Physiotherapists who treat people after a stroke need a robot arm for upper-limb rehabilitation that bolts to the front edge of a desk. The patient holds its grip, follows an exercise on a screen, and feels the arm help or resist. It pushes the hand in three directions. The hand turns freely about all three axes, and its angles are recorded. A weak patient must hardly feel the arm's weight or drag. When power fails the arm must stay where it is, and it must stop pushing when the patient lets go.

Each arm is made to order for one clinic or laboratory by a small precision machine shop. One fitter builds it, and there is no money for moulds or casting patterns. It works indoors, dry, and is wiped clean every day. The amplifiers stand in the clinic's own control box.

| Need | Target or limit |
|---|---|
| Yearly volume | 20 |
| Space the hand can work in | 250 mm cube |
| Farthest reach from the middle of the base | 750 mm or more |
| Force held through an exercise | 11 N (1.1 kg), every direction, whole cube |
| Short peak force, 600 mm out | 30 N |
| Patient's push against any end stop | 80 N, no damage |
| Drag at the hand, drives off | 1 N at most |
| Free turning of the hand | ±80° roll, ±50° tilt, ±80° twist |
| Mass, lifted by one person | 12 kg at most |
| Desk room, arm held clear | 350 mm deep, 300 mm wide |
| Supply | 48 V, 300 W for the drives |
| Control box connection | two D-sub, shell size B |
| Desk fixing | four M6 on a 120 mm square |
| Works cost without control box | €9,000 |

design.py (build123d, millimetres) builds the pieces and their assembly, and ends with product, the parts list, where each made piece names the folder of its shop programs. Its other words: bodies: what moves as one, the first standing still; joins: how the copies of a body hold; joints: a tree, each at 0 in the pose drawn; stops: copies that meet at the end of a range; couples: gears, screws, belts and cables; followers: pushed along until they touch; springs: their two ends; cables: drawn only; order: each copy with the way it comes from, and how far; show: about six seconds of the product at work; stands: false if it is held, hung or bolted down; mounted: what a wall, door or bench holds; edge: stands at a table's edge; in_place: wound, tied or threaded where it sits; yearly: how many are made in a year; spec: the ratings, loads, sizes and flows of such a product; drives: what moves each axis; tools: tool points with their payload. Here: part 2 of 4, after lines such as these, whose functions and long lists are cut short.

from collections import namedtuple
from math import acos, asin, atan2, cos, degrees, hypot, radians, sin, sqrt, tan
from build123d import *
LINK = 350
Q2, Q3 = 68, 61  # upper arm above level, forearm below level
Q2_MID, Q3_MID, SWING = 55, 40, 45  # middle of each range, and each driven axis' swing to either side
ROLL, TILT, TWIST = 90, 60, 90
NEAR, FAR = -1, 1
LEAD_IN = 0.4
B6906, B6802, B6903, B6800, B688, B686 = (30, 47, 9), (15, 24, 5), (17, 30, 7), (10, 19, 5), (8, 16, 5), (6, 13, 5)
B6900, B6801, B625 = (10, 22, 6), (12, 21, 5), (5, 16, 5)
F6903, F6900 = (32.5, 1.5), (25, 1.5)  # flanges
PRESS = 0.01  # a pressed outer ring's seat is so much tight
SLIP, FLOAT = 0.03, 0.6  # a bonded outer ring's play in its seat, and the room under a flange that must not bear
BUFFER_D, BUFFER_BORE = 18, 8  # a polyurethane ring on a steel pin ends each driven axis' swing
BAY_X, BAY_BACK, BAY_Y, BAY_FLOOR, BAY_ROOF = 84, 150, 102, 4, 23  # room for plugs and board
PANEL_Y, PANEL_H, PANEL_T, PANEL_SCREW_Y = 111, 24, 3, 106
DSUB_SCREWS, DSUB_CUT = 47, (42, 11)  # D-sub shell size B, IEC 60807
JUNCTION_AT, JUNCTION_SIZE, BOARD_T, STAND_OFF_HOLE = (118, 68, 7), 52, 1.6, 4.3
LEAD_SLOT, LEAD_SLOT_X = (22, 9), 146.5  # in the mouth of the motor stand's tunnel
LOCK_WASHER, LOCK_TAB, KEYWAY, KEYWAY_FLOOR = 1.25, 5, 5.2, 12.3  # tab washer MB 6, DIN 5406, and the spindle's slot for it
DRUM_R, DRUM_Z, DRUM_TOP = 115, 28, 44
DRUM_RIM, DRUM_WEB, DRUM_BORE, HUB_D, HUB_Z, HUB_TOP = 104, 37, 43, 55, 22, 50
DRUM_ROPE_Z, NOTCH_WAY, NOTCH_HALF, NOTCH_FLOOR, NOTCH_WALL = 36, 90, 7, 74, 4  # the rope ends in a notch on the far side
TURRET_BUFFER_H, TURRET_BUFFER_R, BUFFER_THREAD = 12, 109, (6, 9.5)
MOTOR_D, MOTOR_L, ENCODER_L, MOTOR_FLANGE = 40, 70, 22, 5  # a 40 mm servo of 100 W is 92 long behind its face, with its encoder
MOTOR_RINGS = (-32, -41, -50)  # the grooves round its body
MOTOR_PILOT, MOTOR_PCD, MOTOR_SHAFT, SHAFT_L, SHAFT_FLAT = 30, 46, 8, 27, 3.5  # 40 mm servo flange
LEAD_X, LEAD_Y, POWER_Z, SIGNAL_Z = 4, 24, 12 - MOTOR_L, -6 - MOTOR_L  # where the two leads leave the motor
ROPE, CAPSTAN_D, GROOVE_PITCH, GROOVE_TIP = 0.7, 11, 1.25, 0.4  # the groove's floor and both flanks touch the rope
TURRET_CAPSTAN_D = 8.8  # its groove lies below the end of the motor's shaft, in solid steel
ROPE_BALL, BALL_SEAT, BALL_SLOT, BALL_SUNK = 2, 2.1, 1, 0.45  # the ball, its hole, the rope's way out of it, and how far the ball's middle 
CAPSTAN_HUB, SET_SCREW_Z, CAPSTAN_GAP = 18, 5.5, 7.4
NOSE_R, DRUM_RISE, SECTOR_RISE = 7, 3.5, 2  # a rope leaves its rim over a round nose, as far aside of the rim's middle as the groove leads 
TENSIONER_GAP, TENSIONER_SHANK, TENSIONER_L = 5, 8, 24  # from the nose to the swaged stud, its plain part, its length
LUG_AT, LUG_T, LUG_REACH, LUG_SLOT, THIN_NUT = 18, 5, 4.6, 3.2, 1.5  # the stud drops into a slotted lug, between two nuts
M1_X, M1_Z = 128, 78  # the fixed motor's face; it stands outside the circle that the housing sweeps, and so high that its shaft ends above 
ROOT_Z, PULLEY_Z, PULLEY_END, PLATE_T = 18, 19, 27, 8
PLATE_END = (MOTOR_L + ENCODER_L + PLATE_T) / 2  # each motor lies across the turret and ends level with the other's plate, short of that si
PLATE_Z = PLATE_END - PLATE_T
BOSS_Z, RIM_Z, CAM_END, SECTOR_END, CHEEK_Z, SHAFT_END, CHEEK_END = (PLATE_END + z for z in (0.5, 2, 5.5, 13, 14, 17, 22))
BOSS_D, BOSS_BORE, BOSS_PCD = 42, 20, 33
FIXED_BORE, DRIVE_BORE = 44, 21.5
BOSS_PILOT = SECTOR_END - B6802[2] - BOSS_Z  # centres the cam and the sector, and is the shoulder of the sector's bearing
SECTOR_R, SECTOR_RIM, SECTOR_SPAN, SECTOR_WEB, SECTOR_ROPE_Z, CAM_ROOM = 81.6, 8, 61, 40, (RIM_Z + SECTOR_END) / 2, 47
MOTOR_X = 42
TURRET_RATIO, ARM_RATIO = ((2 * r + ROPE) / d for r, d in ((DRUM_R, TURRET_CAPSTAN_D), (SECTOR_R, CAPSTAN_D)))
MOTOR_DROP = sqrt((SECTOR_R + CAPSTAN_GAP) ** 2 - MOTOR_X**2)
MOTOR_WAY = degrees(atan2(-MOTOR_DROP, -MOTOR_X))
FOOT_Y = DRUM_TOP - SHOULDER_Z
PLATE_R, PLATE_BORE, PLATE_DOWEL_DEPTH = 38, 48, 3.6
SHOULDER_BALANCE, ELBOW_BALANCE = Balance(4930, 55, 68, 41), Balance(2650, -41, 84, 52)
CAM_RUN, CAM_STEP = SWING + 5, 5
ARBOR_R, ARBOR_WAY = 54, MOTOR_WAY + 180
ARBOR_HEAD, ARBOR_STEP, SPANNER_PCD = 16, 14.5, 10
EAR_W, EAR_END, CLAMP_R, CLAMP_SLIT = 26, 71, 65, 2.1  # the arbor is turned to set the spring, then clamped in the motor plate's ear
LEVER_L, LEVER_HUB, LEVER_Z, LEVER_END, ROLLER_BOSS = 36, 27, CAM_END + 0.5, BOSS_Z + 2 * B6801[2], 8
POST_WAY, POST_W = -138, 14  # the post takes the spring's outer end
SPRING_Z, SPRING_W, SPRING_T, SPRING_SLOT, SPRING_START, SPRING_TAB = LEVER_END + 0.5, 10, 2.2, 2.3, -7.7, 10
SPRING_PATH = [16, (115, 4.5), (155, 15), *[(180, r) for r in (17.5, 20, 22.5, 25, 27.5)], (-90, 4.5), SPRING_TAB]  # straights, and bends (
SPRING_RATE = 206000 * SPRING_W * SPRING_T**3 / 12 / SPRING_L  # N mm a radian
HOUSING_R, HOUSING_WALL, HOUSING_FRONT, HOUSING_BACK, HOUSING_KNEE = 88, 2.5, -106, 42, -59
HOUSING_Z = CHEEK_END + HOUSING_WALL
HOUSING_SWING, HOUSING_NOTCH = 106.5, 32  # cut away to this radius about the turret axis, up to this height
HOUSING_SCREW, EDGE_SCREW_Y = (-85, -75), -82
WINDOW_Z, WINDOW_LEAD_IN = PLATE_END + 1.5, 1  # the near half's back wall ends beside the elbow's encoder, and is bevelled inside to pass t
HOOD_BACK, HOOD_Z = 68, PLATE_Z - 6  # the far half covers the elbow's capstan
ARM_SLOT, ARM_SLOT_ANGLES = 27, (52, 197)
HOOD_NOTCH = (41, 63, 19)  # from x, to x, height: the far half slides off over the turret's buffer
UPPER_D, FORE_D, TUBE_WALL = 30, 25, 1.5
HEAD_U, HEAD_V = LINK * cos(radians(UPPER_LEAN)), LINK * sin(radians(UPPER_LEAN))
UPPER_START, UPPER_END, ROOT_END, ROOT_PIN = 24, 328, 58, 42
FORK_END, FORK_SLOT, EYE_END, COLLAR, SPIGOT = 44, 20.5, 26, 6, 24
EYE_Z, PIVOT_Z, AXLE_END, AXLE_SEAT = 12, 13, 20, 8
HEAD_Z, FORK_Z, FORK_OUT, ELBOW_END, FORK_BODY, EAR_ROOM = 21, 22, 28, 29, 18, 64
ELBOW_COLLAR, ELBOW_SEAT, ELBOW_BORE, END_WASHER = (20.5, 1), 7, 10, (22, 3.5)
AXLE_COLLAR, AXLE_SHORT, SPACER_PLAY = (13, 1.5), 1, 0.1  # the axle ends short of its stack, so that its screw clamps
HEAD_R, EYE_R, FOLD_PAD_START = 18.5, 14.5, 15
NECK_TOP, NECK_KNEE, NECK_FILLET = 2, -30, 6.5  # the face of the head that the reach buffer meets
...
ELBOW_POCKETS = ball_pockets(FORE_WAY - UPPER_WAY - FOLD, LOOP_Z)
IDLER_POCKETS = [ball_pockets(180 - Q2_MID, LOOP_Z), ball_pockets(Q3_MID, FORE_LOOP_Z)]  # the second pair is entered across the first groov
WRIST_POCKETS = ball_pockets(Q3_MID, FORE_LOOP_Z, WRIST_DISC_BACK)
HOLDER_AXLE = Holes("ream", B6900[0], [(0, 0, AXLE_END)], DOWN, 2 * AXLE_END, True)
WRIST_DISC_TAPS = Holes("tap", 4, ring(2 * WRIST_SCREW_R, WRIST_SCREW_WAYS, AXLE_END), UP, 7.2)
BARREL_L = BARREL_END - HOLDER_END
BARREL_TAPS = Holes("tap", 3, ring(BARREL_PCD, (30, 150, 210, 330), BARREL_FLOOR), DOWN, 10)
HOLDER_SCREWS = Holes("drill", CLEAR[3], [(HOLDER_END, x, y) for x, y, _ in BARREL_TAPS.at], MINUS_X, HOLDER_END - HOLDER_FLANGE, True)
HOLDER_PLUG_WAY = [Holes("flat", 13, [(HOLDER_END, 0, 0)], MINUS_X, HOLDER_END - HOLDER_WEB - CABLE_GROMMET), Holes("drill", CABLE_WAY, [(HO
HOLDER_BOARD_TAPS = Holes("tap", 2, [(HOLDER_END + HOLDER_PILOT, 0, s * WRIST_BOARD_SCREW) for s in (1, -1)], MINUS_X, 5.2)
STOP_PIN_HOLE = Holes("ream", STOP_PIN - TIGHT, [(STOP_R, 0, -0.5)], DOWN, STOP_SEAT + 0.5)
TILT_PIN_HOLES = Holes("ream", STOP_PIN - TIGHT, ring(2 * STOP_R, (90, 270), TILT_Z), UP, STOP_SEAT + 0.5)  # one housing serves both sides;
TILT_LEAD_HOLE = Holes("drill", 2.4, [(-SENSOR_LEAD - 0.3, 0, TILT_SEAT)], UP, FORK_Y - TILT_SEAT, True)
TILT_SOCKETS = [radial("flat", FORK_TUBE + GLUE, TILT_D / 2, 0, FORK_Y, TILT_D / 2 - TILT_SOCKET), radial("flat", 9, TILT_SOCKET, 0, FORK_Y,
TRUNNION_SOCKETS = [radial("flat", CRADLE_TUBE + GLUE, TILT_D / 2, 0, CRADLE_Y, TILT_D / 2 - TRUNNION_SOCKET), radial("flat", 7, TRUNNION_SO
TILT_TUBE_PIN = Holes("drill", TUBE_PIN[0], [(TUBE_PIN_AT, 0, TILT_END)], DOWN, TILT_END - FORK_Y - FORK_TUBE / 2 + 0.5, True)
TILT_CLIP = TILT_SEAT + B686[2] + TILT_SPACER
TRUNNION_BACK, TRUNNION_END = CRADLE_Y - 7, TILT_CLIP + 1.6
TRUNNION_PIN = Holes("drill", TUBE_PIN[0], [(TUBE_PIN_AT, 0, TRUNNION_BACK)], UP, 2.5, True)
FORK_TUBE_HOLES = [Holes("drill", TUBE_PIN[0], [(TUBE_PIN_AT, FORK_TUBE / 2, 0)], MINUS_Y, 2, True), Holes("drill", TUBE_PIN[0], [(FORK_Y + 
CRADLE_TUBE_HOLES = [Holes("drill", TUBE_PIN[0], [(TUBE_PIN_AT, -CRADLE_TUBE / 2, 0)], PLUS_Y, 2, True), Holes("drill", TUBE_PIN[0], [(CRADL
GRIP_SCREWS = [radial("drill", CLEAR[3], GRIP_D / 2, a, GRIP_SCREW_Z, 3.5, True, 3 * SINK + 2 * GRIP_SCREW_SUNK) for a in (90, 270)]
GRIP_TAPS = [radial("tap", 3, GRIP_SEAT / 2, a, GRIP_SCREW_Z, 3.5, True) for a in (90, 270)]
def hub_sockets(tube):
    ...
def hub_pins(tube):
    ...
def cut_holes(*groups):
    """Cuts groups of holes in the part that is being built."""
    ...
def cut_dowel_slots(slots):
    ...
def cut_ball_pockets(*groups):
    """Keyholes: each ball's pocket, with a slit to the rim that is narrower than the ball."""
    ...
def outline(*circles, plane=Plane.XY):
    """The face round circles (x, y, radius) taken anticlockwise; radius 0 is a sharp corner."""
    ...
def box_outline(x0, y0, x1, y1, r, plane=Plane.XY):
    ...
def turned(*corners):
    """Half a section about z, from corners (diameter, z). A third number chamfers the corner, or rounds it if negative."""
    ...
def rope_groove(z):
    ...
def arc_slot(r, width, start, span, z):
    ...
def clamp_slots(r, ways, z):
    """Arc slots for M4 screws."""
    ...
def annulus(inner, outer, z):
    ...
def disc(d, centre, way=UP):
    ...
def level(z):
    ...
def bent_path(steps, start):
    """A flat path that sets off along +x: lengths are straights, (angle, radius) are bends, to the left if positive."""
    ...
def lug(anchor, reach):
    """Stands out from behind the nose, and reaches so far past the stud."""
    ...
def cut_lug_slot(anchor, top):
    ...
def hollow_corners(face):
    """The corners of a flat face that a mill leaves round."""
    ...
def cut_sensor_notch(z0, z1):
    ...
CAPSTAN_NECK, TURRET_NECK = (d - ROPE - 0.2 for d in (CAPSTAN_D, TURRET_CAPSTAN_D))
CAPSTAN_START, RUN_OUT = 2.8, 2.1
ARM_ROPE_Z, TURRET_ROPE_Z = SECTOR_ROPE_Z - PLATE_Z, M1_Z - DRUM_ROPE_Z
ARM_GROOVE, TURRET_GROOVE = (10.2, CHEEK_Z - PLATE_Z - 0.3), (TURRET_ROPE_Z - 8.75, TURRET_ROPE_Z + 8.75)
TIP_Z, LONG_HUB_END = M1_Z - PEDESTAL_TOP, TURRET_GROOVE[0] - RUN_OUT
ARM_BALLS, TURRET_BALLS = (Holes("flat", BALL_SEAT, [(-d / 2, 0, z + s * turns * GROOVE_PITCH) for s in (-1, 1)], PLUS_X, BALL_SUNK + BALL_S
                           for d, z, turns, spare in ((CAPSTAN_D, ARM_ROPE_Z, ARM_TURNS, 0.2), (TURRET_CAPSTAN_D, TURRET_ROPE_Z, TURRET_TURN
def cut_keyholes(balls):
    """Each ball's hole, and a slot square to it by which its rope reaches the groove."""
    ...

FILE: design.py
def cut_rope_helix(d, through_z, z0, z1):
    """Cuts the right-hand groove that passes +x at through_z."""
    first = through_z - GROOVE_PITCH * (int((through_z - z0) / GROOVE_PITCH) + 2)
    root, rim = (d - ROPE) / 2, d / 2 + 0.1
    wide = GROOVE_TIP / 2 + (rim - root) * tan(radians(30))
    groove = Face(Wire.make_polygon([(root, 0, first - GROOVE_TIP / 2), (rim, 0, first - wide), (rim, 0, first + wide), (root, 0, first + GROOVE_TIP / 2)]))
    turn = Solid.sweep(groove, Edge.make_helix(GROOVE_PITCH, GROOVE_PITCH, root, (0, 0, first)), is_frenet=True)
    for k in range(int((z1 - first) / GROOVE_PITCH) + 2):
        if first + (k + 1.5) * GROOVE_PITCH > z0:
            add(Pos(0, 0, k * GROOVE_PITCH) * turn, mode=Mode.SUBTRACT, clean=False)


def make_arm_capstan(grooved=True):
    (z0, z1), neck = ARM_GROOVE, CAPSTAN_NECK
    with BuildPart() as part:
        revolve(turned((MOTOR_SHAFT, CAPSTAN_START, LEAD_IN), (CAPSTAN_HUB, CAPSTAN_START, LEAD_IN), (CAPSTAN_HUB, z0 - RUN_OUT, LEAD_IN), (neck, z0 - RUN_OUT), (neck, z0), (CAPSTAN_D, z0), (CAPSTAN_D, z1), (MOTOR_SHAFT, z1)))
        cut_holes(CAPSTAN_SET_SCREW)
        if grooved:
            cut_rope_helix(CAPSTAN_D, ARM_ROPE_Z, z0, z1)
            cut_keyholes(ARM_BALLS)
    return part.part


def make_turret_capstan(grooved=True):
    (z0, z1), d, neck, tip = TURRET_GROOVE, TURRET_CAPSTAN_D, TURRET_NECK, TIP_Z + B688[2]
    with BuildPart() as part:
        revolve(turned((MOTOR_SHAFT, CAPSTAN_START, LEAD_IN), (CAPSTAN_HUB, CAPSTAN_START, LEAD_IN), (CAPSTAN_HUB, LONG_HUB_END, LEAD_IN), (neck, LONG_HUB_END), (neck, z0), (d, z0), (d, z1), (B688[0], z1),
                       (B688[0], tip, LEAD_IN), (0, tip), (0, SHAFT_L + 1), (MOTOR_SHAFT, SHAFT_L + 1)))
        cut_holes(CAPSTAN_SET_SCREW)
        if grooved:
            cut_rope_helix(d, TURRET_ROPE_Z, z0, z1)
            cut_keyholes(TURRET_BALLS)
    return part.part


# ---- Turret
def make_turret_drum():
    seat, width = B6906[1] - PRESS, B6906[2]
    with BuildPart() as part:
        revolve(turned((seat, HUB_Z, LEAD_IN), (HUB_D, HUB_Z, LEAD_IN), (HUB_D, DRUM_Z), (2 * DRUM_R, DRUM_Z, 0.8), (2 * DRUM_R, DRUM_TOP, 0.8), (HUB_D, DRUM_TOP), (HUB_D, HUB_TOP, 0.8),
                       (seat, HUB_TOP, LEAD_IN), (seat, HUB_TOP - width), (DRUM_BORE, HUB_TOP - width), (DRUM_BORE, HUB_Z + width), (seat, HUB_Z + width)))
        (end, half), outward = polar(DRUM_R - NOSE_R, NOTCH_HALF), level(0).rotated((0, 0, NOTCH_WAY))
        with BuildSketch(level(DRUM_Z)) as pocket:
            add(annulus(HUB_D + 2, 2 * DRUM_RIM, 0))
            add(box_outline(NOTCH_FLOOR - NOTCH_WALL, -half - NOTCH_WALL, 2 * DRUM_R, half + NOTCH_WALL, 6, outward), mode=Mode.SUBTRACT)
            fillet([v for v in pocket.vertices() if abs(hypot(v.X, v.Y) - DRUM_RIM) < 0.01 and v.Y > NOTCH_FLOOR], 8.5)
        extrude(amount=DRUM_WEB - DRUM_Z, mode=Mode.SUBTRACT)
        with BuildSketch(level(DRUM_Z)) as notch:
            add(outline((NOTCH_FLOOR, -half, 0), (end, -half, 0), (*polar(DRUM_R + 5, -NOTCH_HALF), 0), (*polar(DRUM_R + 5, NOTCH_HALF), 0), (end, half, 0), (NOTCH_FLOOR, half, 0), plane=outward))
            with Locations(*map(nose, DRUM_ANCHORS)):
                Circle(NOSE_R, mode=Mode.SUBTRACT)
            add(lug(DRUM_ANCHORS[1], 2 * half), mode=Mode.SUBTRACT)
            fillet([v for v in notch.vertices() if v.Y < end], 3.2)
        extrude(amount=DRUM_TOP - DRUM_Z, mode=Mode.SUBTRACT)
        for anchor in DRUM_ANCHORS:
            cut_lug_slot(anchor, DRUM_TOP)
        cut_holes(DRUM_SCREWS, DRUM_DOWELS, DRUM_BUFFER_TAPS)
    return part.part


def make_motor_plate():
    left, right = -MOTOR_X - MOTOR_D / 2 - 1, MOTOR_X - MOTOR_D / 2 - 3
    with BuildPart() as part:
        with BuildSketch(level(PLATE_Z)) as plan:
            Circle(PLATE_R)
            add(outline((left, FOOT_Y, 0), (right, FOOT_Y, 0), (right, 0, 0), (-PLATE_R + 8, 0, 0), (left + 8, -55, 8)))
            add(box_outline(0, -EAR_W / 2, EAR_END, EAR_W / 2, 2, level(0).rotated((0, 0, ARBOR_WAY))))
            fillet(hollow_corners(plan.face()), 8)
        extrude(amount=PLATE_T)
        extrude(box_outline(ARBOR_R, -CLAMP_SLIT / 2, EAR_END + 1, CLAMP_SLIT / 2, 0, level(PLATE_Z).rotated((0, 0, ARBOR_WAY))), PLATE_T, mode=Mode.SUBTRACT)
        cut_holes(PLATE_SEAT, PLATE_PILOT, PLATE_MOTOR_TAPS, PLATE_PULLEY_SCREWS, PLATE_ARBOR, PLATE_BUFFER_PIN, *PLATE_CLAMP, *PLATE_FOOT)
        cut_dowel_slots(PLATE_SLOT)
    return part.part


def cheek(side):
    front, back = HOUSING_FRONT + HOUSING_WALL, (HOUSING_BACK if side == NEAR else HOOD_BACK) - HOUSING_WALL
    window = [(-8, -76, 6), (12, -76, 6), (1, -40, 6)] if side == NEAR else [(-58, -76, 6), (16, -76, 6), (-3, -36, 6)]
    with BuildPart() as part:
        with BuildSketch(level(CHEEK_Z if side == NEAR else -CHEEK_END)):
            add(outline((front, FOOT_Y, 0), (back, FOOT_Y, 0), (back - 8, -70, 8), (0, 0, 20), (front + 8, -70, 8)))
            add(outline(*window), mode=Mode.SUBTRACT)
        extrude(amount=CHEEK_END - CHEEK_Z)
        for holes in cheek_holes(side):
            cut_holes(*holes)
    return part.part


def make_near_cheek():
    return cheek(NEAR)


def make_far_cheek():
    return cheek(FAR)


def make_shoulder_shaft():
    d = B6802[0] - 0.01
    with BuildPart() as part:
        revolve(turned((0, -SHAFT_END), (d, -SHAFT_END, 0.5), (d, SHAFT_END, 0.5), (0, SHAFT_END)))
        cut_holes(*SHAFT_TAPS)
    return part.part


def make_fixed_pulley():  # the levelling rope's anchor on the turret
    bore, pilot = FIXED_BORE, PLATE_BORE - 0.04
    with BuildPart() as part:
        revolve(turned((bore, PULLEY_Z, LEAD_IN), (PULLEY_D, PULLEY_Z, LEAD_IN), (PULLEY_D, PLATE_Z, LEAD_IN), (pilot, PLATE_Z), (pilot, PLATE_Z + 3, LEAD_IN), (bore, PLATE_Z + 3, LEAD_IN)))
        revolve(rope_groove(LOOP_Z), mode=Mode.SUBTRACT)
        cut_holes(FIXED_PULLEY_TAPS)
        cut_ball_pockets(FIXED_POCKETS)
    return part.part


def wind(balance, fall):
    """The degrees by which the spring is wound when its link has fallen so far from the middle of its range: it has stored the weight's work."""
    work = balance.moment * (sin(radians(balance.elevation)) - sin(radians(balance.elevation - fall)))
    return degrees(sqrt(radians(balance.wound) ** 2 + 2 * work / SPRING_RATE))


def lever_angle(balance, fall):
    """From the line that runs from the arbor to the shoulder's axis."""
    return balance.lever + wind(balance, fall) - balance.wound


def cam_point(balance, fall):
    """Where the roller touches the cam, in the sector's frame."""
    before, centre, after = ((Vector(*polar(LEVER_L, lever_angle(balance, f))) - Vector(ARBOR_R, 0)).rotate(Axis.Z, -f) for f in (fall - 0.1, fall, fall + 0.1))
    return centre + (after - before).normalized().rotate(Axis.Z, -90) * B625[1] / 2


def cam(balance):
    track, hub = [cam_point(balance, fall) for fall in range(-CAM_RUN, CAM_RUN + 1, CAM_STEP)], BOSS_D / 2
    heel, toe = ((p.normalized() * hub).rotate(Axis.Z, s * degrees(acos(hub / p.length))) for p, s in ((track[0], 1), (track[-1], -1)))
    with BuildPart() as part:
        with BuildSketch():
            with BuildLine():
                Spline(track)
                Line(track[-1], toe)
                ThreePointArc(toe, (0, -hub), heel)
                Line(heel, track[0])
            make_face()
        extrude(amount=CAM_T, dir=UP)
        cut_holes(*CAM_HOLES)
        cut_dowel_slots(CAM_SLOTS)
    return part.part


def make_shoulder_cam():
    return cam(SHOULDER_BALANCE)


def make_elbow_cam():
    return cam(ELBOW_BALANCE)


SPRING_TIP = bent_path(SPRING_PATH, (SPRING_START, 0)) @ 1


def post_outline(width, spare, r, z):
    """A strip along the spring's outer tab."""
    return box_outline(SPRING_TIP.X - SPRING_TAB - spare, SPRING_TIP.Y - width / 2, SPRING_TIP.X + spare, SPRING_TIP.Y + width / 2, r, level(z).rotated((0, 0, POST_WAY)))


def lever(side):
    corners = [(SPRING_TIP.X - 1, SPRING_TIP.Y + s * (POST_W / 2 - 1), 1) for s in (-1, 1)]
    with BuildPart() as part:
        extrude(outline((0, 0, LEVER_HUB / 2), *corners, (*polar(LEVER_L, -POST_WAY), ROLLER_BOSS / 2 + 2), plane=level(LEVER_Z).rotated((0, 0, POST_WAY))), LEVER_END - LEVER_Z)
        extrude(disc(LEVER_HUB, (0, 0, BOSS_Z)), LEVER_Z - BOSS_Z)
        extrude(disc(ROLLER_BOSS, (LEVER_L, 0, CAM_END)), LEVER_Z - CAM_END)
        extrude(post_outline(POST_W, 0, 1, LEVER_END), SPRING_Z + SPRING_W - LEVER_END)
        extrude(post_outline(SPRING_SLOT, 1, 0, SPRING_Z), SPRING_W, mode=Mode.SUBTRACT)
        cut_holes(*LEVER_SEAT, LEVER_PIN)
        if side == FAR:
            mirror(about=Plane.XZ, mode=Mode.REPLACE)
    return part.part


def make_shoulder_lever():
    return lever(NEAR)


def make_elbow_lever():
    return lever(FAR)


def make_spring_arbor():  # a pin spanner turns it to wind the spring
    d, top = B6801[0], SPRING_Z + SPRING_W
    with BuildPart() as part:
        revolve(turned((0, PLATE_Z), (d, PLATE_Z, 0.5), (d, LEVER_END), (ARBOR_STEP, LEVER_END), (ARBOR_STEP, SPRING_Z), (ARBOR_HEAD, SPRING_Z), (ARBOR_HEAD, top, LEAD_IN), (0, top)))
        extrude(box_outline(-ARBOR_HEAD, -SPRING_SLOT / 2, ARBOR_HEAD, SPRING_SLOT / 2, 0, level(SPRING_Z)), SPRING_W, mode=Mode.SUBTRACT)
        cut_holes(SPANNER_HOLES)
    return part.part


def spiral_spring():
    with BuildPart() as part:
        with BuildSketch(Plane.YZ.offset(SPRING_START)):
            Rectangle(SPRING_T, SPRING_W)
        sweep(path=bent_path(SPRING_PATH, (SPRING_START, 0)))
    return part.part


def make_shoulder_spring():
    return spiral_spring()


def make_elbow_spring():
    return spiral_spring()


def housing_side(inset, back, z):
    """The housing's outline, inset from its outside; open at the foot when inset."""
    foot = FOOT_Y + 0.5 - inset
    with BuildSketch(level(z)) as face:
        add(outline((0, 0, HOUSING_R - inset), (HOUSING_FRONT + 20, HOUSING_KNEE - 3, 20 - inset), (HOUSING_FRONT + inset, foot, 0), (-30, foot, 0)))
        add(box_outline(-40, foot, back - inset, -40, 0))
    return face.sketch


def swing_relief(inset):
    """What is cut from the housing's back corners so that they pass the fixed motor."""
    with BuildSketch(Plane.XZ.offset(-HOUSING_NOTCH - inset)) as face:
        add(box_outline(60, -80, 120, 80, 0))
        Circle(HOUSING_SWING - inset, mode=Mode.SUBTRACT)
    return face.sketch

def housing(side):
    out, wall, lip = -side, HOUSING_WALL, 3
    steps = [(HOUSING_BACK, 0)] + [(HOOD_BACK, HOOD_Z)] * (side == FAR)
    with BuildPart(mode=Mode.PRIVATE) as room:
        for back, z in steps:
            extrude(housing_side(wall, back, out * z), CHEEK_END - z, dir=(0, 0, out))
        extrude(swing_relief(wall - 0.5), 150, mode=Mode.SUBTRACT)
    with BuildPart() as part:
        for back, z in steps:
            extrude(housing_side(0, back, out * z), HOUSING_Z - z, dir=(0, 0, out))
        face = part.faces().sort_by(Axis.Z)[-1 if side == NEAR else 0]
        fillet([e for e in face.edges() if e.center().Y > FOOT_Y + 1], 1.5)
        extrude(swing_relief(0), 150, mode=Mode.SUBTRACT)
        if side == NEAR:  # the halves meet in a lap
            extrude(housing_side(wall / 2 + 0.15, HOUSING_BACK, 0) & box_outline(-200, FOOT_Y + 0.5, 200, 200, 0), -lip)
            extrude(housing_side(wall, HOUSING_BACK, 0), -lip, mode=Mode.SUBTRACT)
        else:
            extrude(housing_side(wall / 2 - 0.15, HOUSING_BACK, 0), -lip - 0.3, mode=Mode.SUBTRACT)
        add(room.part, mode=Mode.SUBTRACT)
        a, b = ARM_SLOT_ANGLES
        extrude(outline((0, 0, 0), (*polar(200, a), 0), (*polar(400, (a + b) / 2), 0), (*polar(200, b), 0)), ARM_SLOT, both=True, mode=Mode.SUBTRACT)
        # The elbow's motor looks out under the back.
        extrude(box_outline(MOTOR_X - 10, FOOT_Y, MOTOR_X + MOTOR_D / 2 + 2, -MOTOR_DROP + LEAD_Y + 4, 0, level(-PLATE_END - 1)), PLATE_END + 1 + WINDOW_Z, mode=Mode.SUBTRACT)
        if side == NEAR:
            x = HOUSING_BACK - wall
            extrude(outline((x, WINDOW_Z, 0), (x + WINDOW_LEAD_IN, WINDOW_Z, 0), (x, WINDOW_Z + WINDOW_LEAD_IN, 0), plane=Plane.XZ.offset(-FOOT_Y)), -MOTOR_D, mode=Mode.SUBTRACT)
        else:
            x0, x1, high = HOOD_NOTCH
            extrude(box_outline(x0, FOOT_Y - high, x1, FOOT_Y + high, 3, level(-CHEEK_END)), -wall, mode=Mode.SUBTRACT)
        for holes in housing_screws(side):
            cut_holes(holes)
    return part.part


def housing_screws(side):
    front, back = cheek_holes(side)[2][1:]
    edge = [Holes("drill", CLEAR[4], [tuple(Vector(h.at[0]) - Vector(h.way) * HOUSING_WALL)], h.way, HOUSING_WALL, True) for h in (front, back)]
    return [Holes("drill", CLEAR[4], [(*HOUSING_SCREW, -side * HOUSING_Z)], (0, 0, side), HOUSING_WALL, True), *edge]


def make_near_housing():
    return housing(NEAR)


def make_far_housing():
    return housing(FAR)


# ---- Shoulder and upper arm
def make_sector():
    hub, (left, right) = BOSS_D / 2, map(nose, SECTOR_ANCHORS)
    apex = -BUFFER_D / 2 / sin(radians(SWING))  # the window's sides meet the buffer at the ends of the swing
    with BuildSketch() as window:
        add(annulus(2 * SECTOR_WEB, 2 * (SECTOR_R - SECTOR_RIM), 0))
        add(Pos(apex, 0) * outline((0, 0, 0), (*polar(200, -SWING), 0), (*polar(200, SWING), 0)), mode=Mode.INTERSECT)
        fillet(window.vertices(), 6.5)
    with BuildPart() as part:
        with BuildSketch(level(RIM_Z)) as plan:
            Circle(SECTOR_R)
            add(outline((0, 0, 0), (*polar(200, -SECTOR_SPAN), 0), (300, 0, 0), (*polar(200, SECTOR_SPAN), 0)), mode=Mode.INTERSECT)
            Circle(hub)
            with Locations(left, right):
                Circle(NOSE_R)
            for anchor in SECTOR_ANCHORS:
                add(box_outline(0, -hub, SECTOR_R - SECTOR_RIM - 5, hub, 0, level(0).rotated((0, 0, anchor.way))))
                add(lug(anchor, LUG_REACH))
            fillet(hollow_corners(plan.face()), 3.2)
            add(window.sketch, mode=Mode.SUBTRACT)
        extrude(amount=SECTOR_END - RIM_Z)
        extrude(disc(2 * CAM_ROOM, (0, 0, RIM_Z)), CAM_END - RIM_Z, mode=Mode.SUBTRACT)
        for anchor in SECTOR_ANCHORS:
            cut_lug_slot(anchor, SECTOR_END)
        cut_holes(*SECTOR_SEAT, SECTOR_SCREWS, SECTOR_DOWELS)
    return part.part


def make_arm_root():
    half = UPPER_D / 2 + 3.5
    with BuildPart() as part:
        extrude(outline((0, 0, BOSS_D / 2 + 0.5), (ROOT_END - 1, 1 - half, 1), (ROOT_END - 1, half - 1, 1)), ROOT_Z, both=True)
        revolve(turned((0, ROOT_Z), (BOSS_D, ROOT_Z), (BOSS_D, BOSS_Z), (B6802[1] - 0.04, BOSS_Z), (B6802[1] - 0.04, BOSS_Z + BOSS_PILOT, LEAD_IN), (0, BOSS_Z + BOSS_PILOT)))
        cut_holes(ROOT_SEAT, ROOT_RELIEF, ROOT_BORE, ROOT_SOCKET, ROOT_WIRE_MOUTH, ROOT_WIRE_HOLE, ROOT_CROSS_PIN, ROOT_TAPS)
        cut_dowel_slots(ROOT_SLOTS)
    return part.part


def link_tube(d, start, end, pins):
    with BuildPart() as part:
        with BuildSketch(Plane.YZ.offset(start)):
            Circle(d / 2)
            Circle(d / 2 - TUBE_WALL, mode=Mode.SUBTRACT)
        extrude(amount=end - start)
        cut_holes(*pins)
    return part.part


def make_upper_tube():
    return link_tube(UPPER_D, UPPER_START, UPPER_END, UPPER_TUBE_PINS)


def make_forearm_tube():
    return link_tube(FORE_D, FORK_END, LINK - EYE_END, FORE_TUBE_PINS)


def add_spigot(d, spigot, shoulder, way, collar=COLLAR):
    """Adds a collar of the tube's size and the spigot that goes into the tube."""
    plug = Solid.revolve(turned((0, -collar), (d, -collar), (d, 0), (spigot, 0), (spigot, SPIGOT, LEAD_IN), (0, SPIGOT)).face(), 360, Axis.Z)
    add(Plane(shoulder, z_dir=way) * plug)


def make_elbow_head():
    foot, back = -HEAD_R, -HEAD_V - UPPER_D / 2 - 0.5
    with BuildPart() as part:
        with BuildSketch() as plan:
            Circle(HEAD_R)
            add(outline((foot, back, 0), (foot + 6, back + 2, 2), (NECK_TOP - 3, NECK_KNEE, 3), (NECK_TOP, 0, 0), (foot, 0, 0)))
            fillet(hollow_corners(plan.face()), NECK_FILLET)
        extrude(amount=EYE_Z, both=True)
        Cylinder(HEAD_R, 2 * HEAD_Z)
        add_spigot(UPPER_D, UPPER_SPIGOT, (-HEAD_END, -HEAD_V, 0), MINUS_X, HEAD_END - HEAD_R)
        cut_holes(*HEAD_RECESSES, *HEAD_SEAT, *HEAD_HOLLOW, HEAD_PIN)
    return part.part


def make_drive_pulley():  # turns with the elbow's sector
    pilot, seat = B6802[1] - 0.04, PULLEY_Z + B6802[2]
    with BuildPart() as part:
        revolve(turned((B6802[1] - PRESS, PULLEY_Z, LEAD_IN), (PULLEY_D, PULLEY_Z, LEAD_IN), (PULLEY_D, PULLEY_END, LEAD_IN), (BOSS_D, PULLEY_END), (BOSS_D, BOSS_Z, LEAD_IN), (pilot, BOSS_Z),
                       (pilot, BOSS_Z + BOSS_PILOT, LEAD_IN), (DRIVE_BORE, BOSS_Z + BOSS_PILOT), (DRIVE_BORE, seat), (B6802[1] - PRESS, seat)))
        revolve(rope_groove(LOOP_Z), mode=Mode.SUBTRACT)
        cut_holes(DRIVE_TAPS)
        cut_ball_pockets(DRIVE_POCKETS)
        cut_dowel_slots(DRIVE_SLOTS)
    return part.part


# ---- Elbow and forearm
def make_axle():
    d, collar, start, end = B6900[0], AXLE_COLLAR[0], AXLE_SHORT - AXLE_END, AXLE_END + AXLE_SEAT
    with BuildPart() as part:
        revolve(turned((0, start), (d, start, 0.5), (d, AXLE_END), (collar, AXLE_END), (collar, COLLAR_END), (d + 0.04, COLLAR_END), (d + 0.04, end, 0.5), (0, end)))
        cut_holes(AXLE_TAP)
    return part.part


def make_elbow_axle():
    d, collar, start, end = B6903[0], ELBOW_COLLAR[0], AXLE_SHORT - ELBOW_END, ELBOW_AXLE_END
    with BuildPart() as part:
        revolve(turned((0, start), (d, start, 0.5), (d, ELBOW_END), (collar, ELBOW_END), (collar, ELBOW_COLLAR_END), (d + 0.04, ELBOW_COLLAR_END), (d + 0.04, end, LEAD_IN),
                       (ELBOW_BORE, end), (ELBOW_BORE, ELBOW_BORE_FLOOR), (0, ELBOW_BORE_FLOOR)))
        cut_holes(ELBOW_AXLE_TAP)
    return part.part


def spacer(shaft, d, width):  # between inner rings
    with BuildPart() as part:
        revolve(turned((shaft + SPACER_PLAY, 0), (d, 0), (d, width), (shaft + SPACER_PLAY, width)))
    return part.part


def make_axle_spacer():
    return spacer(B6900[0], 12.8, HOLDER_Z - PIVOT_Z)


def make_elbow_spacer():
    return spacer(B6903[0], 20.5, 2 * (HEAD_Z - B6903[2]))


def make_pivot_spacer():
    return spacer(B6900[0], 12, 2 * (PIVOT_Z - B6900[2]))


def make_idler():
    hub, recess, floor = IDLER_HUB_Z, ELBOW_COLLAR[0] + 0.4, IDLER_FLOOR
    with BuildPart() as part:
        revolve(turned((0, floor), (B6903[0], floor), (B6903[0], ELBOW_COLLAR_END, LEAD_IN), (recess, ELBOW_COLLAR_END), (recess, hub), (DISC_POCKET, hub), (DISC_POCKET, PULLEY_Z, LEAD_IN),
                       (ELBOW_DISC, PULLEY_Z, LEAD_IN), (ELBOW_DISC, IDLER_Z, 0.6), (0, IDLER_Z)))
        for z in (LOOP_Z, FORE_LOOP_Z):
            revolve(rope_groove(z), mode=Mode.SUBTRACT)
        extrude(annulus(IDLER_HUB, DISC_POCKET, hub), IDLER_Z - DISC_SKIN - hub, mode=Mode.SUBTRACT)
        cut_ball_pockets(*IDLER_POCKETS)
    return part.part


def make_elbow_fork():
    neck, half = FORK_END - COLLAR, FORE_D / 2 + 0.5
    _, *bosses, last = [(x, y, SLOT_BOSS) for x, y, _ in FORK_TAPS.at]
    pad = [(x, FOLD_PAD / cos(radians(FOLD_WAY)) + x * tan(radians(FOLD_WAY)), 0) for x in (neck, FOLD_PAD_START)]
    with BuildPart() as part:
        with BuildSketch() as plan:
            add(outline(*pad, *bosses, (*polar(REACH_R, REACH_WAY), REACH_PIN), last, (neck, -half, 0)))
            fillet(hollow_corners(plan.face()), 9)
        extrude(amount=FORK_OUT, both=True)
        for s in (1, -1):  # the body passes between the discs' rims
            extrude(annulus(EAR_ROOM, 4 * neck, s * FORK_BODY), s * FORK_OUT, mode=Mode.SUBTRACT)
        extrude(box_outline(-EAR_ROOM, -FORK_Z, FORK_SLOT, FORK_Z, 0, Plane.XZ), EAR_ROOM, both=True, mode=Mode.SUBTRACT)
        extrude(box_outline(0, -FORK_NOTCH / 2, FORK_GROMMET - 1, FORK_NOTCH / 2, 4.2, Plane.XZ.offset(-FORK_WIRE)), EAR_ROOM, mode=Mode.SUBTRACT)
        add_spigot(FORE_D, FORE_SPIGOT, (FORK_END, 0, 0), PLUS_X)
        cut_holes(*FORK_RECESSES, *FORK_SEAT, *FORK_HOLLOW, FORK_TAPS, REACH_PIN_HOLE, FORK_PIN, FOLD_TAP)
    return part.part


def make_elbow_pulley():
    pilot, face = F6903[0] + 0.05, ELBOW_PULLEY_FACE
    with BuildPart() as part:
        revolve(turned((pilot, FORK_OUT, 0.3), (DISC_POCKET, FORK_OUT), (DISC_POCKET, PULLEY_Z, LEAD_IN), (ELBOW_DISC, PULLEY_Z, LEAD_IN), (ELBOW_DISC, PULLEY_END, LEAD_IN), (ELBOW_PULLEY_CUP, PULLEY_END),
                       (ELBOW_PULLEY_CUP, face, 0.6), (ELBOW_PULLEY_BORE, face, LEAD_IN), (ELBOW_PULLEY_BORE, ELBOW_END + FLOAT), (pilot, ELBOW_END + FLOAT)))
        revolve(rope_groove(LOOP_Z), mode=Mode.SUBTRACT)
        extrude(clamp_slots(ELBOW_SCREW_R, [-way for way in ELBOW_SCREW_WAYS], FORK_OUT), face - FORK_OUT, mode=Mode.SUBTRACT)
        cut_ball_pockets(ELBOW_POCKETS)
    return part.part


def make_wrist_eye():
    neck, half = EYE_END - COLLAR, FORE_D / 2 + 0.5
    with BuildPart() as part:
        extrude(outline((0, 0, EYE_R), (neck, -half, 0), (neck, half, 0)), EYE_Z, both=True)
        add_spigot(FORE_D, FORE_SPIGOT, (EYE_END, 0, 0), PLUS_X)
        extrude(box_outline(-2 * EYE_R, -EYE_GROOVE / 2, neck, EYE_GROOVE / 2, 4.2, Plane.XZ.offset(-EYE_GROOVE_FLOOR)), -2 * EYE_R, mode=Mode.SUBTRACT)  # the cable's way
        cut_holes(*EYE_RECESSES, *EYE_SEAT, EYE_HOLLOW, EYE_PIN)
    return part.part


# ---- Wrist
def make_wrist_disc():
    back, floor = WRIST_DISC_BACK, DISC_Z - DISC_SKIN
    with BuildPart() as part:
        revolve(turned((0, floor), (DISC_POCKET, floor), (DISC_POCKET, back), (WRIST_DISC, back, LEAD_IN), (WRIST_DISC, DISC_Z, 0.6), (0, DISC_Z)))
        revolve(rope_groove(FORE_LOOP_Z), mode=Mode.SUBTRACT)
        extrude(outline((0, 0, WRIST_DISC_HUB / 2), *[(x, y, SLOT_BOSS) for x, y, _ in WRIST_DISC_TAPS.at], plane=level(AXLE_END)), floor - AXLE_END, dir=UP)
        extrude(disc(COLLAR_RECESS, (0, 0, AXLE_END)), AXLE_COLLAR[1], mode=Mode.SUBTRACT)
        cut_holes(AXLE_HOLE, WRIST_DISC_TAPS)
        cut_ball_pockets(WRIST_POCKETS)
    return part.part


def make_wrist_holder():
    pad, web = WRIST_BOARD_SCREW - 3.5, 8.5
    with BuildPart() as part:
        extrude(outline((0, 0, HOLDER_R), (HOLDER_WEB, -web, 0), (HOLDER_FLANGE, -web, 0), (HOLDER_FLANGE, web, 0), (HOLDER_WEB, web, 0)), AXLE_END, both=True)
        extrude(box_outline(-2 * HOLDER_R, -HOLDER_Z, HOLDER_WEB, HOLDER_Z, 0, Plane.XZ), 2 * HOLDER_R, both=True, mode=Mode.SUBTRACT)
        first, last = WRIST_SCREW_WAYS  # the near arm has a lobe with two slots for the wrist disc
        lobe = [(*polar(WRIST_SCREW_R, way), SLOT_BOSS + 1) for way in (first - SLOT_TURN, (first + last) / 2, last + SLOT_TURN)]
        extrude(outline((0, 0, HOLDER_R), *lobe, plane=level(HOLDER_Z)), AXLE_END - HOLDER_Z, dir=UP)
        extrude(clamp_slots(WRIST_SCREW_R, WRIST_SCREW_WAYS, HOLDER_Z), AXLE_END - HOLDER_Z, mode=Mode.SUBTRACT)
        extrude(disc(BARREL_D, (HOLDER_FLANGE, 0, 0), PLUS_X), HOLDER_END - HOLDER_FLANGE)
        with BuildSketch(Plane.YZ.offset(HOLDER_END)):  # two pads centre the barrel and carry the board
            Circle(BARREL_BORE / 2 - 0.03)
            Rectangle(BARREL_BORE, 2 * pad, mode=Mode.SUBTRACT)
        extrude(amount=HOLDER_PILOT)
        cut_holes(HOLDER_AXLE, HOLDER_SCREWS, *HOLDER_PLUG_WAY, HOLDER_BOARD_TAPS)
    return part.part


def make_wrist_board():
    with BuildPart() as part:
        with BuildSketch():
            Circle(WRIST_BOARD_D / 2)
            Rectangle(WRIST_BOARD_D + 1, WRIST_BOARD_W, mode=Mode.INTERSECT)
            with GridLocations(2 * WRIST_BOARD_SCREW, 1, 2, 1):
                Circle(1.1, mode=Mode.SUBTRACT)
        extrude(amount=BOARD_T)
    return part.part


def bearing_bore(span):
    """The bore for two 6800 bearings, their spring and circlip and the sensor, from the sensor's end to the front"""
    seat, width = B6800[1] - PRESS, B6800[2]
    return [(SENSOR_SEAT, span + SENSOR_AT), (seat, span + SENSOR_AT), (seat, span - width), (GIMBAL_WAIST, span - width), (GIMBAL_WAIST, width), (seat, width), (seat, 0, 0.3)]


def make_roll_barrel():
    floor = BARREL_FLOOR
    with BuildPart() as part:
        revolve(turned((BARREL_D, 0, -4), (BARREL_D, BARREL_L, 0.3), (BARREL_BORE, BARREL_L, LEAD_IN), (BARREL_BORE, floor), (SENSOR_SEAT, floor, LEAD_IN), *bearing_bore(ROLL_SPAN)))
        extrude(arc_slot(STOP_R, STOP_SLOT, -ROLL, 2 * ROLL, 0), STOP_DEPTH, mode=Mode.SUBTRACT)
        cut_sensor_notch(ROLL_SPAN + SENSOR_AT, floor)
        cut_holes(BARREL_TAPS)
    return part.part


def gimbal_shaft(tube, span):
    """A hub for two tubes, on a hollow shaft for two bearings, a wave spring, a circlip and a sensor."""
    d, middle, clip, sensor, tail = B6800[0], -hub_middle(tube), span + CLIP_AT, span + SENSOR_AT, span + SHAFT_TAIL
    front = 2 * middle + 0.5
    with BuildPart() as part:
        revolve(turned((0, front), (GIMBAL_HUB, front, 1.2), (GIMBAL_HUB, -0.5, 0.6), (d + 2.5, -0.5), (d + 2.5, 0), (d, 0), (d, clip), (CLIP_GROOVE, clip), (CLIP_GROOVE, clip + CLIP_WIDTH), (d, clip + CLIP_WIDTH),
                       (d, sensor, LEAD_IN), (SENSOR_SHAFT, sensor), (SENSOR_SHAFT, tail, LEAD_IN), (GIMBAL_BORE, tail, LEAD_IN), (GIMBAL_BORE, middle), (0, middle)))
        extrude(box_outline(-d, -d, d, -SENSOR_FLAT, 0, level(sensor)), tail - sensor, mode=Mode.SUBTRACT)
        cut_holes(*hub_sockets(tube), hub_pins(tube), STOP_PIN_HOLE)
    return part.part


def make_roll_shaft():
    return gimbal_shaft(FORK_TUBE, ROLL_SPAN)


def make_twist_shaft():
    return gimbal_shaft(CRADLE_TUBE, TWIST_SPAN)


FORK_PATH = [FORK_Y - FORK_BEND - SOCKET_Y, (90, FORK_BEND), FORK_DEPTH - FORK_BEND - TILT_SOCKET]
CRADLE_PATH = [CRADLE_Y - CRADLE_BEND - SOCKET_Y, (90, CRADLE_BEND), CRADLE_DEPTH - CRADLE_BEND - TRUNNION_SOCKET]


def gimbal_tube(d, steps, holes):
    with BuildPart() as part:
        with BuildSketch(Plane.YZ.offset(SOCKET_Y)):
            Circle(d / 2)
            Circle(d / 2 - GIMBAL_WALL, mode=Mode.SUBTRACT)
        sweep(path=bent_path(steps, (SOCKET_Y, 0)))
        cut_holes(*holes)
    return part.part


def make_fork_tube():
    return gimbal_tube(FORK_TUBE, FORK_PATH, FORK_TUBE_HOLES)


def make_cradle_tube():
    return gimbal_tube(CRADLE_TUBE, CRADLE_PATH, CRADLE_TUBE_HOLES)


def make_tilt_housing():
    seat, shoulder, (lip, lip_t) = B686[1] - PRESS, TILT_SEAT + B686[2], TILT_LIP
    with BuildPart() as part:
        revolve(turned((SENSOR_SEAT, TILT_Z, 0.3), (TILT_D, TILT_Z, 0.3), (TILT_D, TILT_END, -2), (TILT_BORE, TILT_END, 0.3), (TILT_BORE, shoulder + lip_t), (lip, shoulder + lip_t), (lip, shoulder),
                       (seat, shoulder), (seat, TILT_SEAT, 0.3), (SENSOR_SEAT, TILT_SEAT)))
        cut_sensor_notch(TILT_Z, TILT_SEAT)
        cut_holes(*TILT_SOCKETS, TILT_PIN_HOLES, TILT_LEAD_HOLE, TILT_TUBE_PIN)
    return part.part


def make_trunnion():
    back, face, end, d, clip = TRUNNION_BACK, TRUNNION_FACE, TRUNNION_END, B686[0], TILT_CLIP
    with BuildPart() as part:
        revolve(turned((0, back), (TILT_D, back, 0.8), (TILT_D, face, LEAD_IN), (SENSOR_SHAFT, face), (SENSOR_SHAFT, TILT_SEAT, 0.3), (d, TILT_SEAT), (d, clip), (TILT_CLIP_GROOVE, clip),
                       (TILT_CLIP_GROOVE, clip + TILT_CLIP_WIDTH), (d, clip + TILT_CLIP_WIDTH), (d, end, 0.3), (TRUNNION_BORE, end, LEAD_IN), (TRUNNION_BORE, CRADLE_Y), (0, CRADLE_Y)))
        extrude(box_outline(SENSOR_FLAT, -d, d, d, 0, level(face)), TILT_SEAT - face, mode=Mode.SUBTRACT)
        extrude(arc_slot(STOP_R, STOP_SLOT, 180 - TILT, 2 * TILT, face), -STOP_DEPTH, mode=Mode.SUBTRACT)
        cut_holes(*TRUNNION_SOCKETS, TRUNNION_PIN)
    return part.part


def make_grip_hub():
    top, seat = TWIST_SPAN + SHAFT_TAIL + 0.5, GRIP_SEAT - 0.06
    with BuildPart() as part:
        revolve(turned((GIMBAL_HUB, 0, 0.3), (GIMBAL_HUB, 5), (GRIP_D - 4, 10), (GRIP_D - 4, GRIP_START), (seat, GRIP_START), (seat, top, 0.3), (SENSOR_SEAT, top, 0.3), *bearing_bore(TWIST_SPAN)))
        extrude(arc_slot(STOP_R, STOP_SLOT, -TWIST, 2 * TWIST, 0), STOP_DEPTH, mode=Mode.SUBTRACT)
        cut_sensor_notch(TWIST_SPAN + SENSOR_AT, top)
        cut_holes(*GRIP_TAPS)
    return part.part

def make_grip():
    well, deep = BUTTON_WELL
    roof = GRIP_TOP - deep - BUTTON_WALL
    with BuildPart() as part:
        revolve(turned((GRIP_SEAT, GRIP_START, LEAD_IN), (GRIP_D, GRIP_START, 1), (GRIP_D, GRIP_SWELL, -60), (GRIP_D - 3, GRIP_TOP - 30, -60), (GRIP_D - 3, GRIP_TOP, -4), (well, GRIP_TOP, 0.5), (well, GRIP_TOP - deep),
                       (BUTTON_THREAD, GRIP_TOP - deep), (BUTTON_THREAD, roof), (GRIP_SEAT - 1, roof), (GRIP_SEAT - 1, GRIP_SEAT_END), (GRIP_SEAT, GRIP_SEAT_END)))
        cut_holes(*GRIP_SCREWS)
    return part.part


# ---- Bought parts
def add_socket(across, top, depth):
    with BuildSketch(level(top)) as key:
        RegularPolygon(across / 2, 6, major_radius=False)
    extrude(key.sketch, -depth, mode=Mode.SUBTRACT)


def cap_screw(d, length):  # ISO 4762
    head, key = {3: (5.5, 2.5), 4: (7, 3), 5: (8.5, 4)}[d]
    with BuildPart() as part:
        revolve(turned((0, -length), (d, -length, d / 9), (d, 0), (head, 0), (head, d, d / 10), (0, d)))
        add_socket(key, d, 0.55 * d)
    return part.part


def button_screw(d, length):  # ISO 7380; at M2, ISO 7045
    head, high, key = {2: (4, 1.6, 1.3), 3: (5.7, 1.65, 2), 4: (7.6, 2.2, 2.5), 6: (10.5, 3.3, 4)}[d]
    with BuildPart() as part:
        revolve(turned((0, -length), (d, -length, d / 9), (d, 0), (head, 0), (head, high, -0.8 * high), (0, high)))
        add_socket(key, high, 0.6 * high)
    return part.part


def flange_screw(length):  # ISO 7380-2 M4
    with BuildPart() as part:
        revolve(turned((0, -length), (4, -length, 0.4), (4, 0), (9.4, 0), (9.4, 0.8), (7.2, 0.8), (7.2, 2.2, -1.3), (0, 2.2)))
        add_socket(2.5, 2.2, 1.3)
    return part.part


def sunk_screw(d, length):  # ISO 10642
    with BuildPart() as part:
        revolve(turned((0, -length), (d, -length, d / 9), (d, (1 - SINK) * d / 2), (SINK * d, 0), (0, 0)))
        add_socket({3: 2, 4: 2.5, 5: 3}[d], 0, 0.44 * d)
    return part.part


def set_screw(length):  # ISO 4026 M3
    with BuildPart() as part:
        revolve(turned((0, -length), (3, -length, 0.35), (3, 0), (0, 0)))
        add_socket(1.5, 0, 1.2)
    return part.part


def make_buffer_screw():  # ISO 7379
    (d, length), top = BUFFER_THREAD, TURRET_BUFFER_H + 5.5
    with BuildPart() as part:
        revolve(turned((0, -length), (d, -length, d / 9), (d, 0), (BUFFER_BORE, 0), (BUFFER_BORE, TURRET_BUFFER_H), (13, TURRET_BUFFER_H), (13, top, 0.6), (0, top)))
        add_socket(4, top, 3.3)
    return part.part


def hexagon_on_stud(across, high, d, length, bore, bore_depth):
    with BuildPart() as part:
        with BuildSketch():
            RegularPolygon(across / 2, 6, major_radius=False)
        extrude(amount=high)
        revolve(turned((0, -length), (d, -length, d / 9), (d, 0), (0, 0)))
        extrude(disc(bore, (0, 0, high)), -bore_depth, mode=Mode.SUBTRACT)
    return part.part


def make_tensioner():  # a threaded stud, swaged on the rope
    return hexagon_on_stud(3, TENSIONER_SHANK, 3, TENSIONER_L - TENSIONER_SHANK, ROPE + 0.1, TENSIONER_SHANK - 1)


def make_jack_post():
    return hexagon_on_stud(4.75, 5, 3, PANEL_T + 1, 2.8, 4)


def make_stand_off():
    with BuildPart() as part:
        revolve(turned((3, BAY_FLOOR - JUNCTION_AT[2]), (5.5, BAY_FLOOR - JUNCTION_AT[2]), (5.5, 0), (STAND_OFF_HOLE + 0.06, 0), (STAND_OFF_HOLE + 0.06, 1.5, 0.2), (3, 1.5)))
    return part.part


def dowel(d, length):  # ISO 2338, ISO 8734
    with BuildPart() as part:
        revolve(turned((0, 0), (d, 0, d / 10), (d, length, d / 10), (0, length)))
    return part.part


def washer(bore, d, t):
    with BuildPart() as part:
        extrude(annulus(bore, d, 0), t)
    return part.part


def make_end_washer():
    d, t = END_WASHER
    with BuildPart() as part:
        extrude(disc(d, (0, 0, 0)), t)
        cut_holes(Holes("sink", 5, [(0, 0, t)], DOWN, t, True))
    return part.part


def make_blanking_plug():
    with BuildPart() as part:
        revolve(turned((0, 0), (TILT_BORE + 0.09, 0, 0.5), (TILT_BORE + 0.09, TILT_PLUG, 0.3), (0, TILT_PLUG)))
    return part.part


def make_rope_ball():
    with BuildPart() as part:
        Sphere(ROPE_BALL / 2)
    return part.part


def bearing(size, flange=None):
    """The inner ring, and the outer ring with balls and shields."""
    bore, d, width = size
    wall, edge = 0.32 * (d - bore), 0.25
    with BuildPart() as inner:
        revolve(turned((bore, 0, edge), (bore + wall, 0), (bore + wall, width), (bore, width, edge)))
    back = [(d, width - flange[1]), (flange[0], width - flange[1]), (flange[0], width, edge)] if flange else [(d, width, edge)]
    with BuildPart() as outer:
        revolve(turned((bore + wall + 0.1, 0.3), (d - wall, 0.3), (d - wall, 0), (d, 0, edge), *back, (d - wall, width), (d - wall, width - 0.3), (bore + wall + 0.1, width - 0.3)))
    return inner.part, outer.part


def make_thin_nut():  # ISO 4035 M3
    with BuildPart() as part:
        with BuildSketch():
            RegularPolygon(2.75, 6, major_radius=False)
            Circle(1.5, mode=Mode.SUBTRACT)
        extrude(amount=THIN_NUT)
    return part.part


def make_lock_nut():  # KM 6, DIN 981
    with BuildPart() as part:
        revolve(turned((B6906[0], 0), (38, 0), (45, 2), (45, 7, 0.5), (B6906[0], 7)))
        with PolarLocations(22.5, 4):
            Box(4, 5, 20, mode=Mode.SUBTRACT)
    return part.part


def make_lock_washer():  # MB 6, DIN 5406, with one of its 13 teeth bent up into the nut
    t, rise, tooth = LOCK_WASHER, 2.5, LOCK_TAB - 0.2
    with BuildPart() as part:
        revolve(turned((B6906[0], 0), (38, 0), (49, rise), (48, rise + t - 0.1), (38, t), (B6906[0], t)))
        with PolarLocations(24.5, 13, 180 / 13):
            Box(10, 5, 20, mode=Mode.SUBTRACT)
        extrude(box_outline(20.6 + t, -LOCK_TAB, 30, LOCK_TAB, 0), 10, mode=Mode.SUBTRACT)
        extrude(box_outline(20.6, -tooth / 2, 20.6 + t, tooth / 2, 0, level(t + 0.2)), 3.5)
        extrude(box_outline(KEYWAY_FLOOR + 0.2, -LOCK_TAB / 2, B6906[0] / 2 + 1, LOCK_TAB / 2, 0), t)
    return part.part


def circlip(groove, t, ring_d, lug_r):  # DIN 471
    with BuildPart() as part:
        with BuildSketch():
            Circle(ring_d / 2)
            with GridLocations(1, 2 * lug_r + 1.2, 1, 2, align=Align.CENTER), Locations((groove / 2 + lug_r, 0)):
                Circle(lug_r)
            Circle(groove / 2, mode=Mode.SUBTRACT)
            with Locations((groove / 2 + 1, 0)):
                Rectangle(6, 1, mode=Mode.SUBTRACT)
        extrude(amount=t)
    return part.part


def make_sensor_case():
    with BuildPart() as part:
        extrude(annulus(11.1, SENSOR[1], 0), SENSOR[2])
        extrude(box_outline(SENSOR[1] / 2 - 1, 0.02 - SENSOR_NOTCH / 2, SENSOR_LUG, SENSOR_NOTCH / 2 - 0.02, 0), SENSOR[2])
    return part.part


def make_sensor_rotor():
    with BuildPart() as part:
        extrude(annulus(SENSOR[0], 11, 0), SENSOR[2] - 0.4)
        extrude(box_outline(-2.5, -SENSOR[0] / 2, 2.5, -SENSOR_FLAT, 0), SENSOR[2] - 0.4)
    return part.part


def make_foot():
    with BuildPart() as part:
        revolve(turned((0, -3), (10, -3), (12, 0), (0, 0)))
    return part.part


def buffer(high):
    with BuildPart() as part:
        revolve(turned((BUFFER_BORE, 0), (BUFFER_D, 0), (BUFFER_D, high, -0.4), (BUFFER_BORE, high)))
    return part.part


def make_fold_buffer():
    d, high = FOLD_BUFFER
    with BuildPart() as part:
        revolve(turned((0, -6), (4, -6, 0.4), (4, 0), (d, 0), (d, high, -1), (0, high)))
    return part.part


def make_grommet():
    with BuildPart() as part:
        with BuildSketch():
            SlotOverall(*LEAD_SLOT)
            for x, d in ((-LEAD_X, POWER_LEAD), (LEAD_X, SIGNAL_LEAD)):
                with Locations((x, 0)):
                    Circle(d / 2 + 0.1, mode=Mode.SUBTRACT)
        extrude(amount=4)
    return part.part


def make_wire_clamp():
    with BuildPart() as part:
        with BuildSketch():
            add(annulus(WIRE_BUNDLE, SENSOR[1], 0))
            with Locations((SENSOR_LEAD + 2, 0)):
                SlotCenterToCenter(4, 2.2, mode=Mode.SUBTRACT)
        extrude(amount=WIRE_CLAMP)
    return part.part


def make_d_sub():  # shell size B
    with BuildPart() as part:
        with BuildSketch():
            RectangleRounded(53, 12.5, 1)
            with GridLocations(DSUB_SCREWS, 1, 2, 1):
                Circle(1.6, mode=Mode.SUBTRACT)
        extrude(amount=1)
        extrude(outline((-15.8, -1.7, 2.5), (15.8, -1.7, 2.5), (16.6, 1.7, 2.5), (-16.6, 1.7, 2.5)), 7)
        extrude(outline((-15.8, -1.7, 2), (15.8, -1.7, 2), (16.6, 1.7, 2), (-16.6, 1.7, 2), plane=level(7)), -2, mode=Mode.SUBTRACT)
        extrude(box_outline(-20.5, -5.2, 20.5, 5.2, 2.5), -DSUB_DEPTH)
    return part.part


def add_lead_hood(x, z):
    extrude(box_outline(x - 3.8, MOTOR_D / 2 - 3, x + 3.8, LEAD_Y + 3.5, 2, level(z)), -10)


def make_motor_body():
    with BuildPart() as part:
        with BuildSketch():
            RectangleRounded(MOTOR_D, MOTOR_D, 3)
            with PolarLocations(MOTOR_PCD / 2, 4, 45):
                Circle(CLEAR[3] / 2, mode=Mode.SUBTRACT)
        extrude(amount=-MOTOR_FLANGE)
        revolve(turned((0, -MOTOR_L), (MOTOR_D - 0.4, -MOTOR_L, 0.6), (MOTOR_D - 0.4, -MOTOR_FLANGE), (MOTOR_PILOT - 0.02, -MOTOR_FLANGE), (MOTOR_PILOT - 0.02, 2.5, LEAD_IN), (0, 2.5)))
        for z in MOTOR_RINGS:
            extrude(annulus(MOTOR_D - 1.6, MOTOR_D, z), -1, mode=Mode.SUBTRACT)
        add_lead_hood(-LEAD_X, POWER_Z)
        extrude(disc(MOTOR_SHAFT + 0.06, (0, 0, 2.5)), -33, mode=Mode.SUBTRACT)
    return part.part


def make_motor_encoder():
    with BuildPart() as part:
        revolve(turned((0, -MOTOR_L - ENCODER_L), (MOTOR_D, -MOTOR_L - ENCODER_L, -2.5), (MOTOR_D, -MOTOR_L, 0.6), (0, -MOTOR_L)))
        add_lead_hood(LEAD_X, SIGNAL_Z)
    return part.part


def make_motor_shaft():
    with BuildPart() as part:
        revolve(turned((0, -30.4), (MOTOR_SHAFT, -30.4), (MOTOR_SHAFT, SHAFT_L, LEAD_IN), (0, SHAFT_L)))
        extrude(box_outline(SHAFT_FLAT, -5, 5, 5, 0, level(SET_SCREW_Z - 2.5)), 5, mode=Mode.SUBTRACT)
    return part.part


def make_button():
    with BuildPart() as part:
        revolve(turned((0, -14), (8.5, -14), (8.5, -6), (BUTTON_THREAD, -6, 0.5), (BUTTON_THREAD, 0), (14, 0), (14, 1.5, 0.5), (8, 1.5), (8, 3.5, -1), (0, 3.5)))
        with Locations(*[(x, 0, -16.5) for x in BUTTON_LUGS]):
            Box(1.6, 0.6, 5.2)
    return part.part


def rope_loop(a, pockets):
    """Two taut ropes from the origin to LINK along x, with a turnbuckle from x = a in the -y one."""
    b = a + TURNBUCKLE
    with BuildPart() as part:
        with BuildSketch(Plane.YZ.offset(b - 1)):
            with Locations((-LOOP_R, 0)):
                Circle(LOOP_ROPE / 2)
        sweep(path=bent_path([LINK - b + 1, (180, LOOP_R), LINK, (180, LOOP_R), a + 1], (b - 1, -LOOP_R)))
        half = [(3.2, 0), (3.2, 14), (6, 14), (6, 17.5), (4.5, 17.5)]
        body = turned((0, 0), *half, *[(d, TURNBUCKLE - z) for d, z in half[::-1]], (0, TURNBUCKLE))
        add(Plane((a, -LOOP_R, 0), z_dir=PLUS_X) * Solid.revolve(body.face(), 360, Axis.Z))
        with Locations(*[Pos(x, 0) * Rot(0, 0, angle + s * BALL_SPREAD) * Pos(LOOP_R, 0) for x, angle in zip((0, LINK), pockets) for s in (1, -1)]):
            Sphere(LOOP_BALL / 2)
    return part.part


# ---- Where the pieces stand
POWER_LEAD, SIGNAL_LEAD, WRIST_CABLE, WIRE = 4.5, 4.2, 3.2, 0.7
DSUB_DEPTH = 10
JACKET_END = HOLDER_END + HOLDER_PILOT - HOLDER_WEB - CABLE_GROMMET - 1  # from the back of the wrist board


def on(centre, angle, side=NEAR):
    """A frame in the arm's plane: x at this angle, z toward that side."""
    return Location(Plane(centre, x_dir=(cos(radians(angle)), 0, sin(radians(angle))), z_dir=(0, side, 0)))


def frame(origin, x, z):
    return Location(Plane(origin, x_dir=x, z_dir=z))


def over(place, holes, out=0):
    """Frames over a group of holes, z pointing out of them."""
    return [place * Location(Plane(Vector(p) - Vector(holes.way) * out, z_dir=-Vector(holes.way))) for p in holes.at]


def under(place, holes, out=0):
    """The same at the holes' far ends."""
    return [place * Location(Plane(Vector(p) + Vector(holes.way) * (holes.depth + out), x_dir=Vector(holes.way).cross(Vector(UP)) if not holes.way[2] else PLUS_X, z_dir=holes.way)) for p in holes.at]


def lift(z):
    return Pos(0, 0, z)


def spot(place, x, y, z):
    return (place * Pos(x, y, z)).position


HERE = Location()
SIDES = [on(SHOULDER, 0, NEAR), on(SHOULDER, 180, FAR)]
SECTORS = [on(SHOULDER, SHOULDER_SECTOR, NEAR), on(SHOULDER, ELBOW_SECTOR, FAR)]
MOTORS = [frame((M1_X, 0, M1_Z), PLUS_Y, DOWN)] + [side * Pos(-MOTOR_X, -MOTOR_DROP, PLATE_Z) for side in SIDES]
WHEEL_TURNS = (0, Q2_MID - Q2, Q3_MID - Q3)  # of the drum and the sectors from the middle of their ranges, each seen as its capstan is
ROTORS = [motor * Rot(0, 0, a - turn * ARM_RATIO) for motor, a, turn in zip(MOTORS, (90, MOTOR_WAY, MOTOR_WAY), WHEEL_TURNS)]
ROPE_BALLS = [rotor * Pos(x + BALL_SUNK, 0, z) for rotor, balls in zip(ROTORS, (TURRET_BALLS, ARM_BALLS, ARM_BALLS)) for x, _, z in balls.at]
BALANCES, FLIPS = (SHOULDER_BALANCE, ELBOW_BALANCE), (HERE, Rot(180, 0, 0))
CAMS = [on(SHOULDER, SHOULDER_SECTOR) * lift(BOSS_Z), on(SHOULDER, ELBOW_SECTOR) * lift(-CAM_END)]
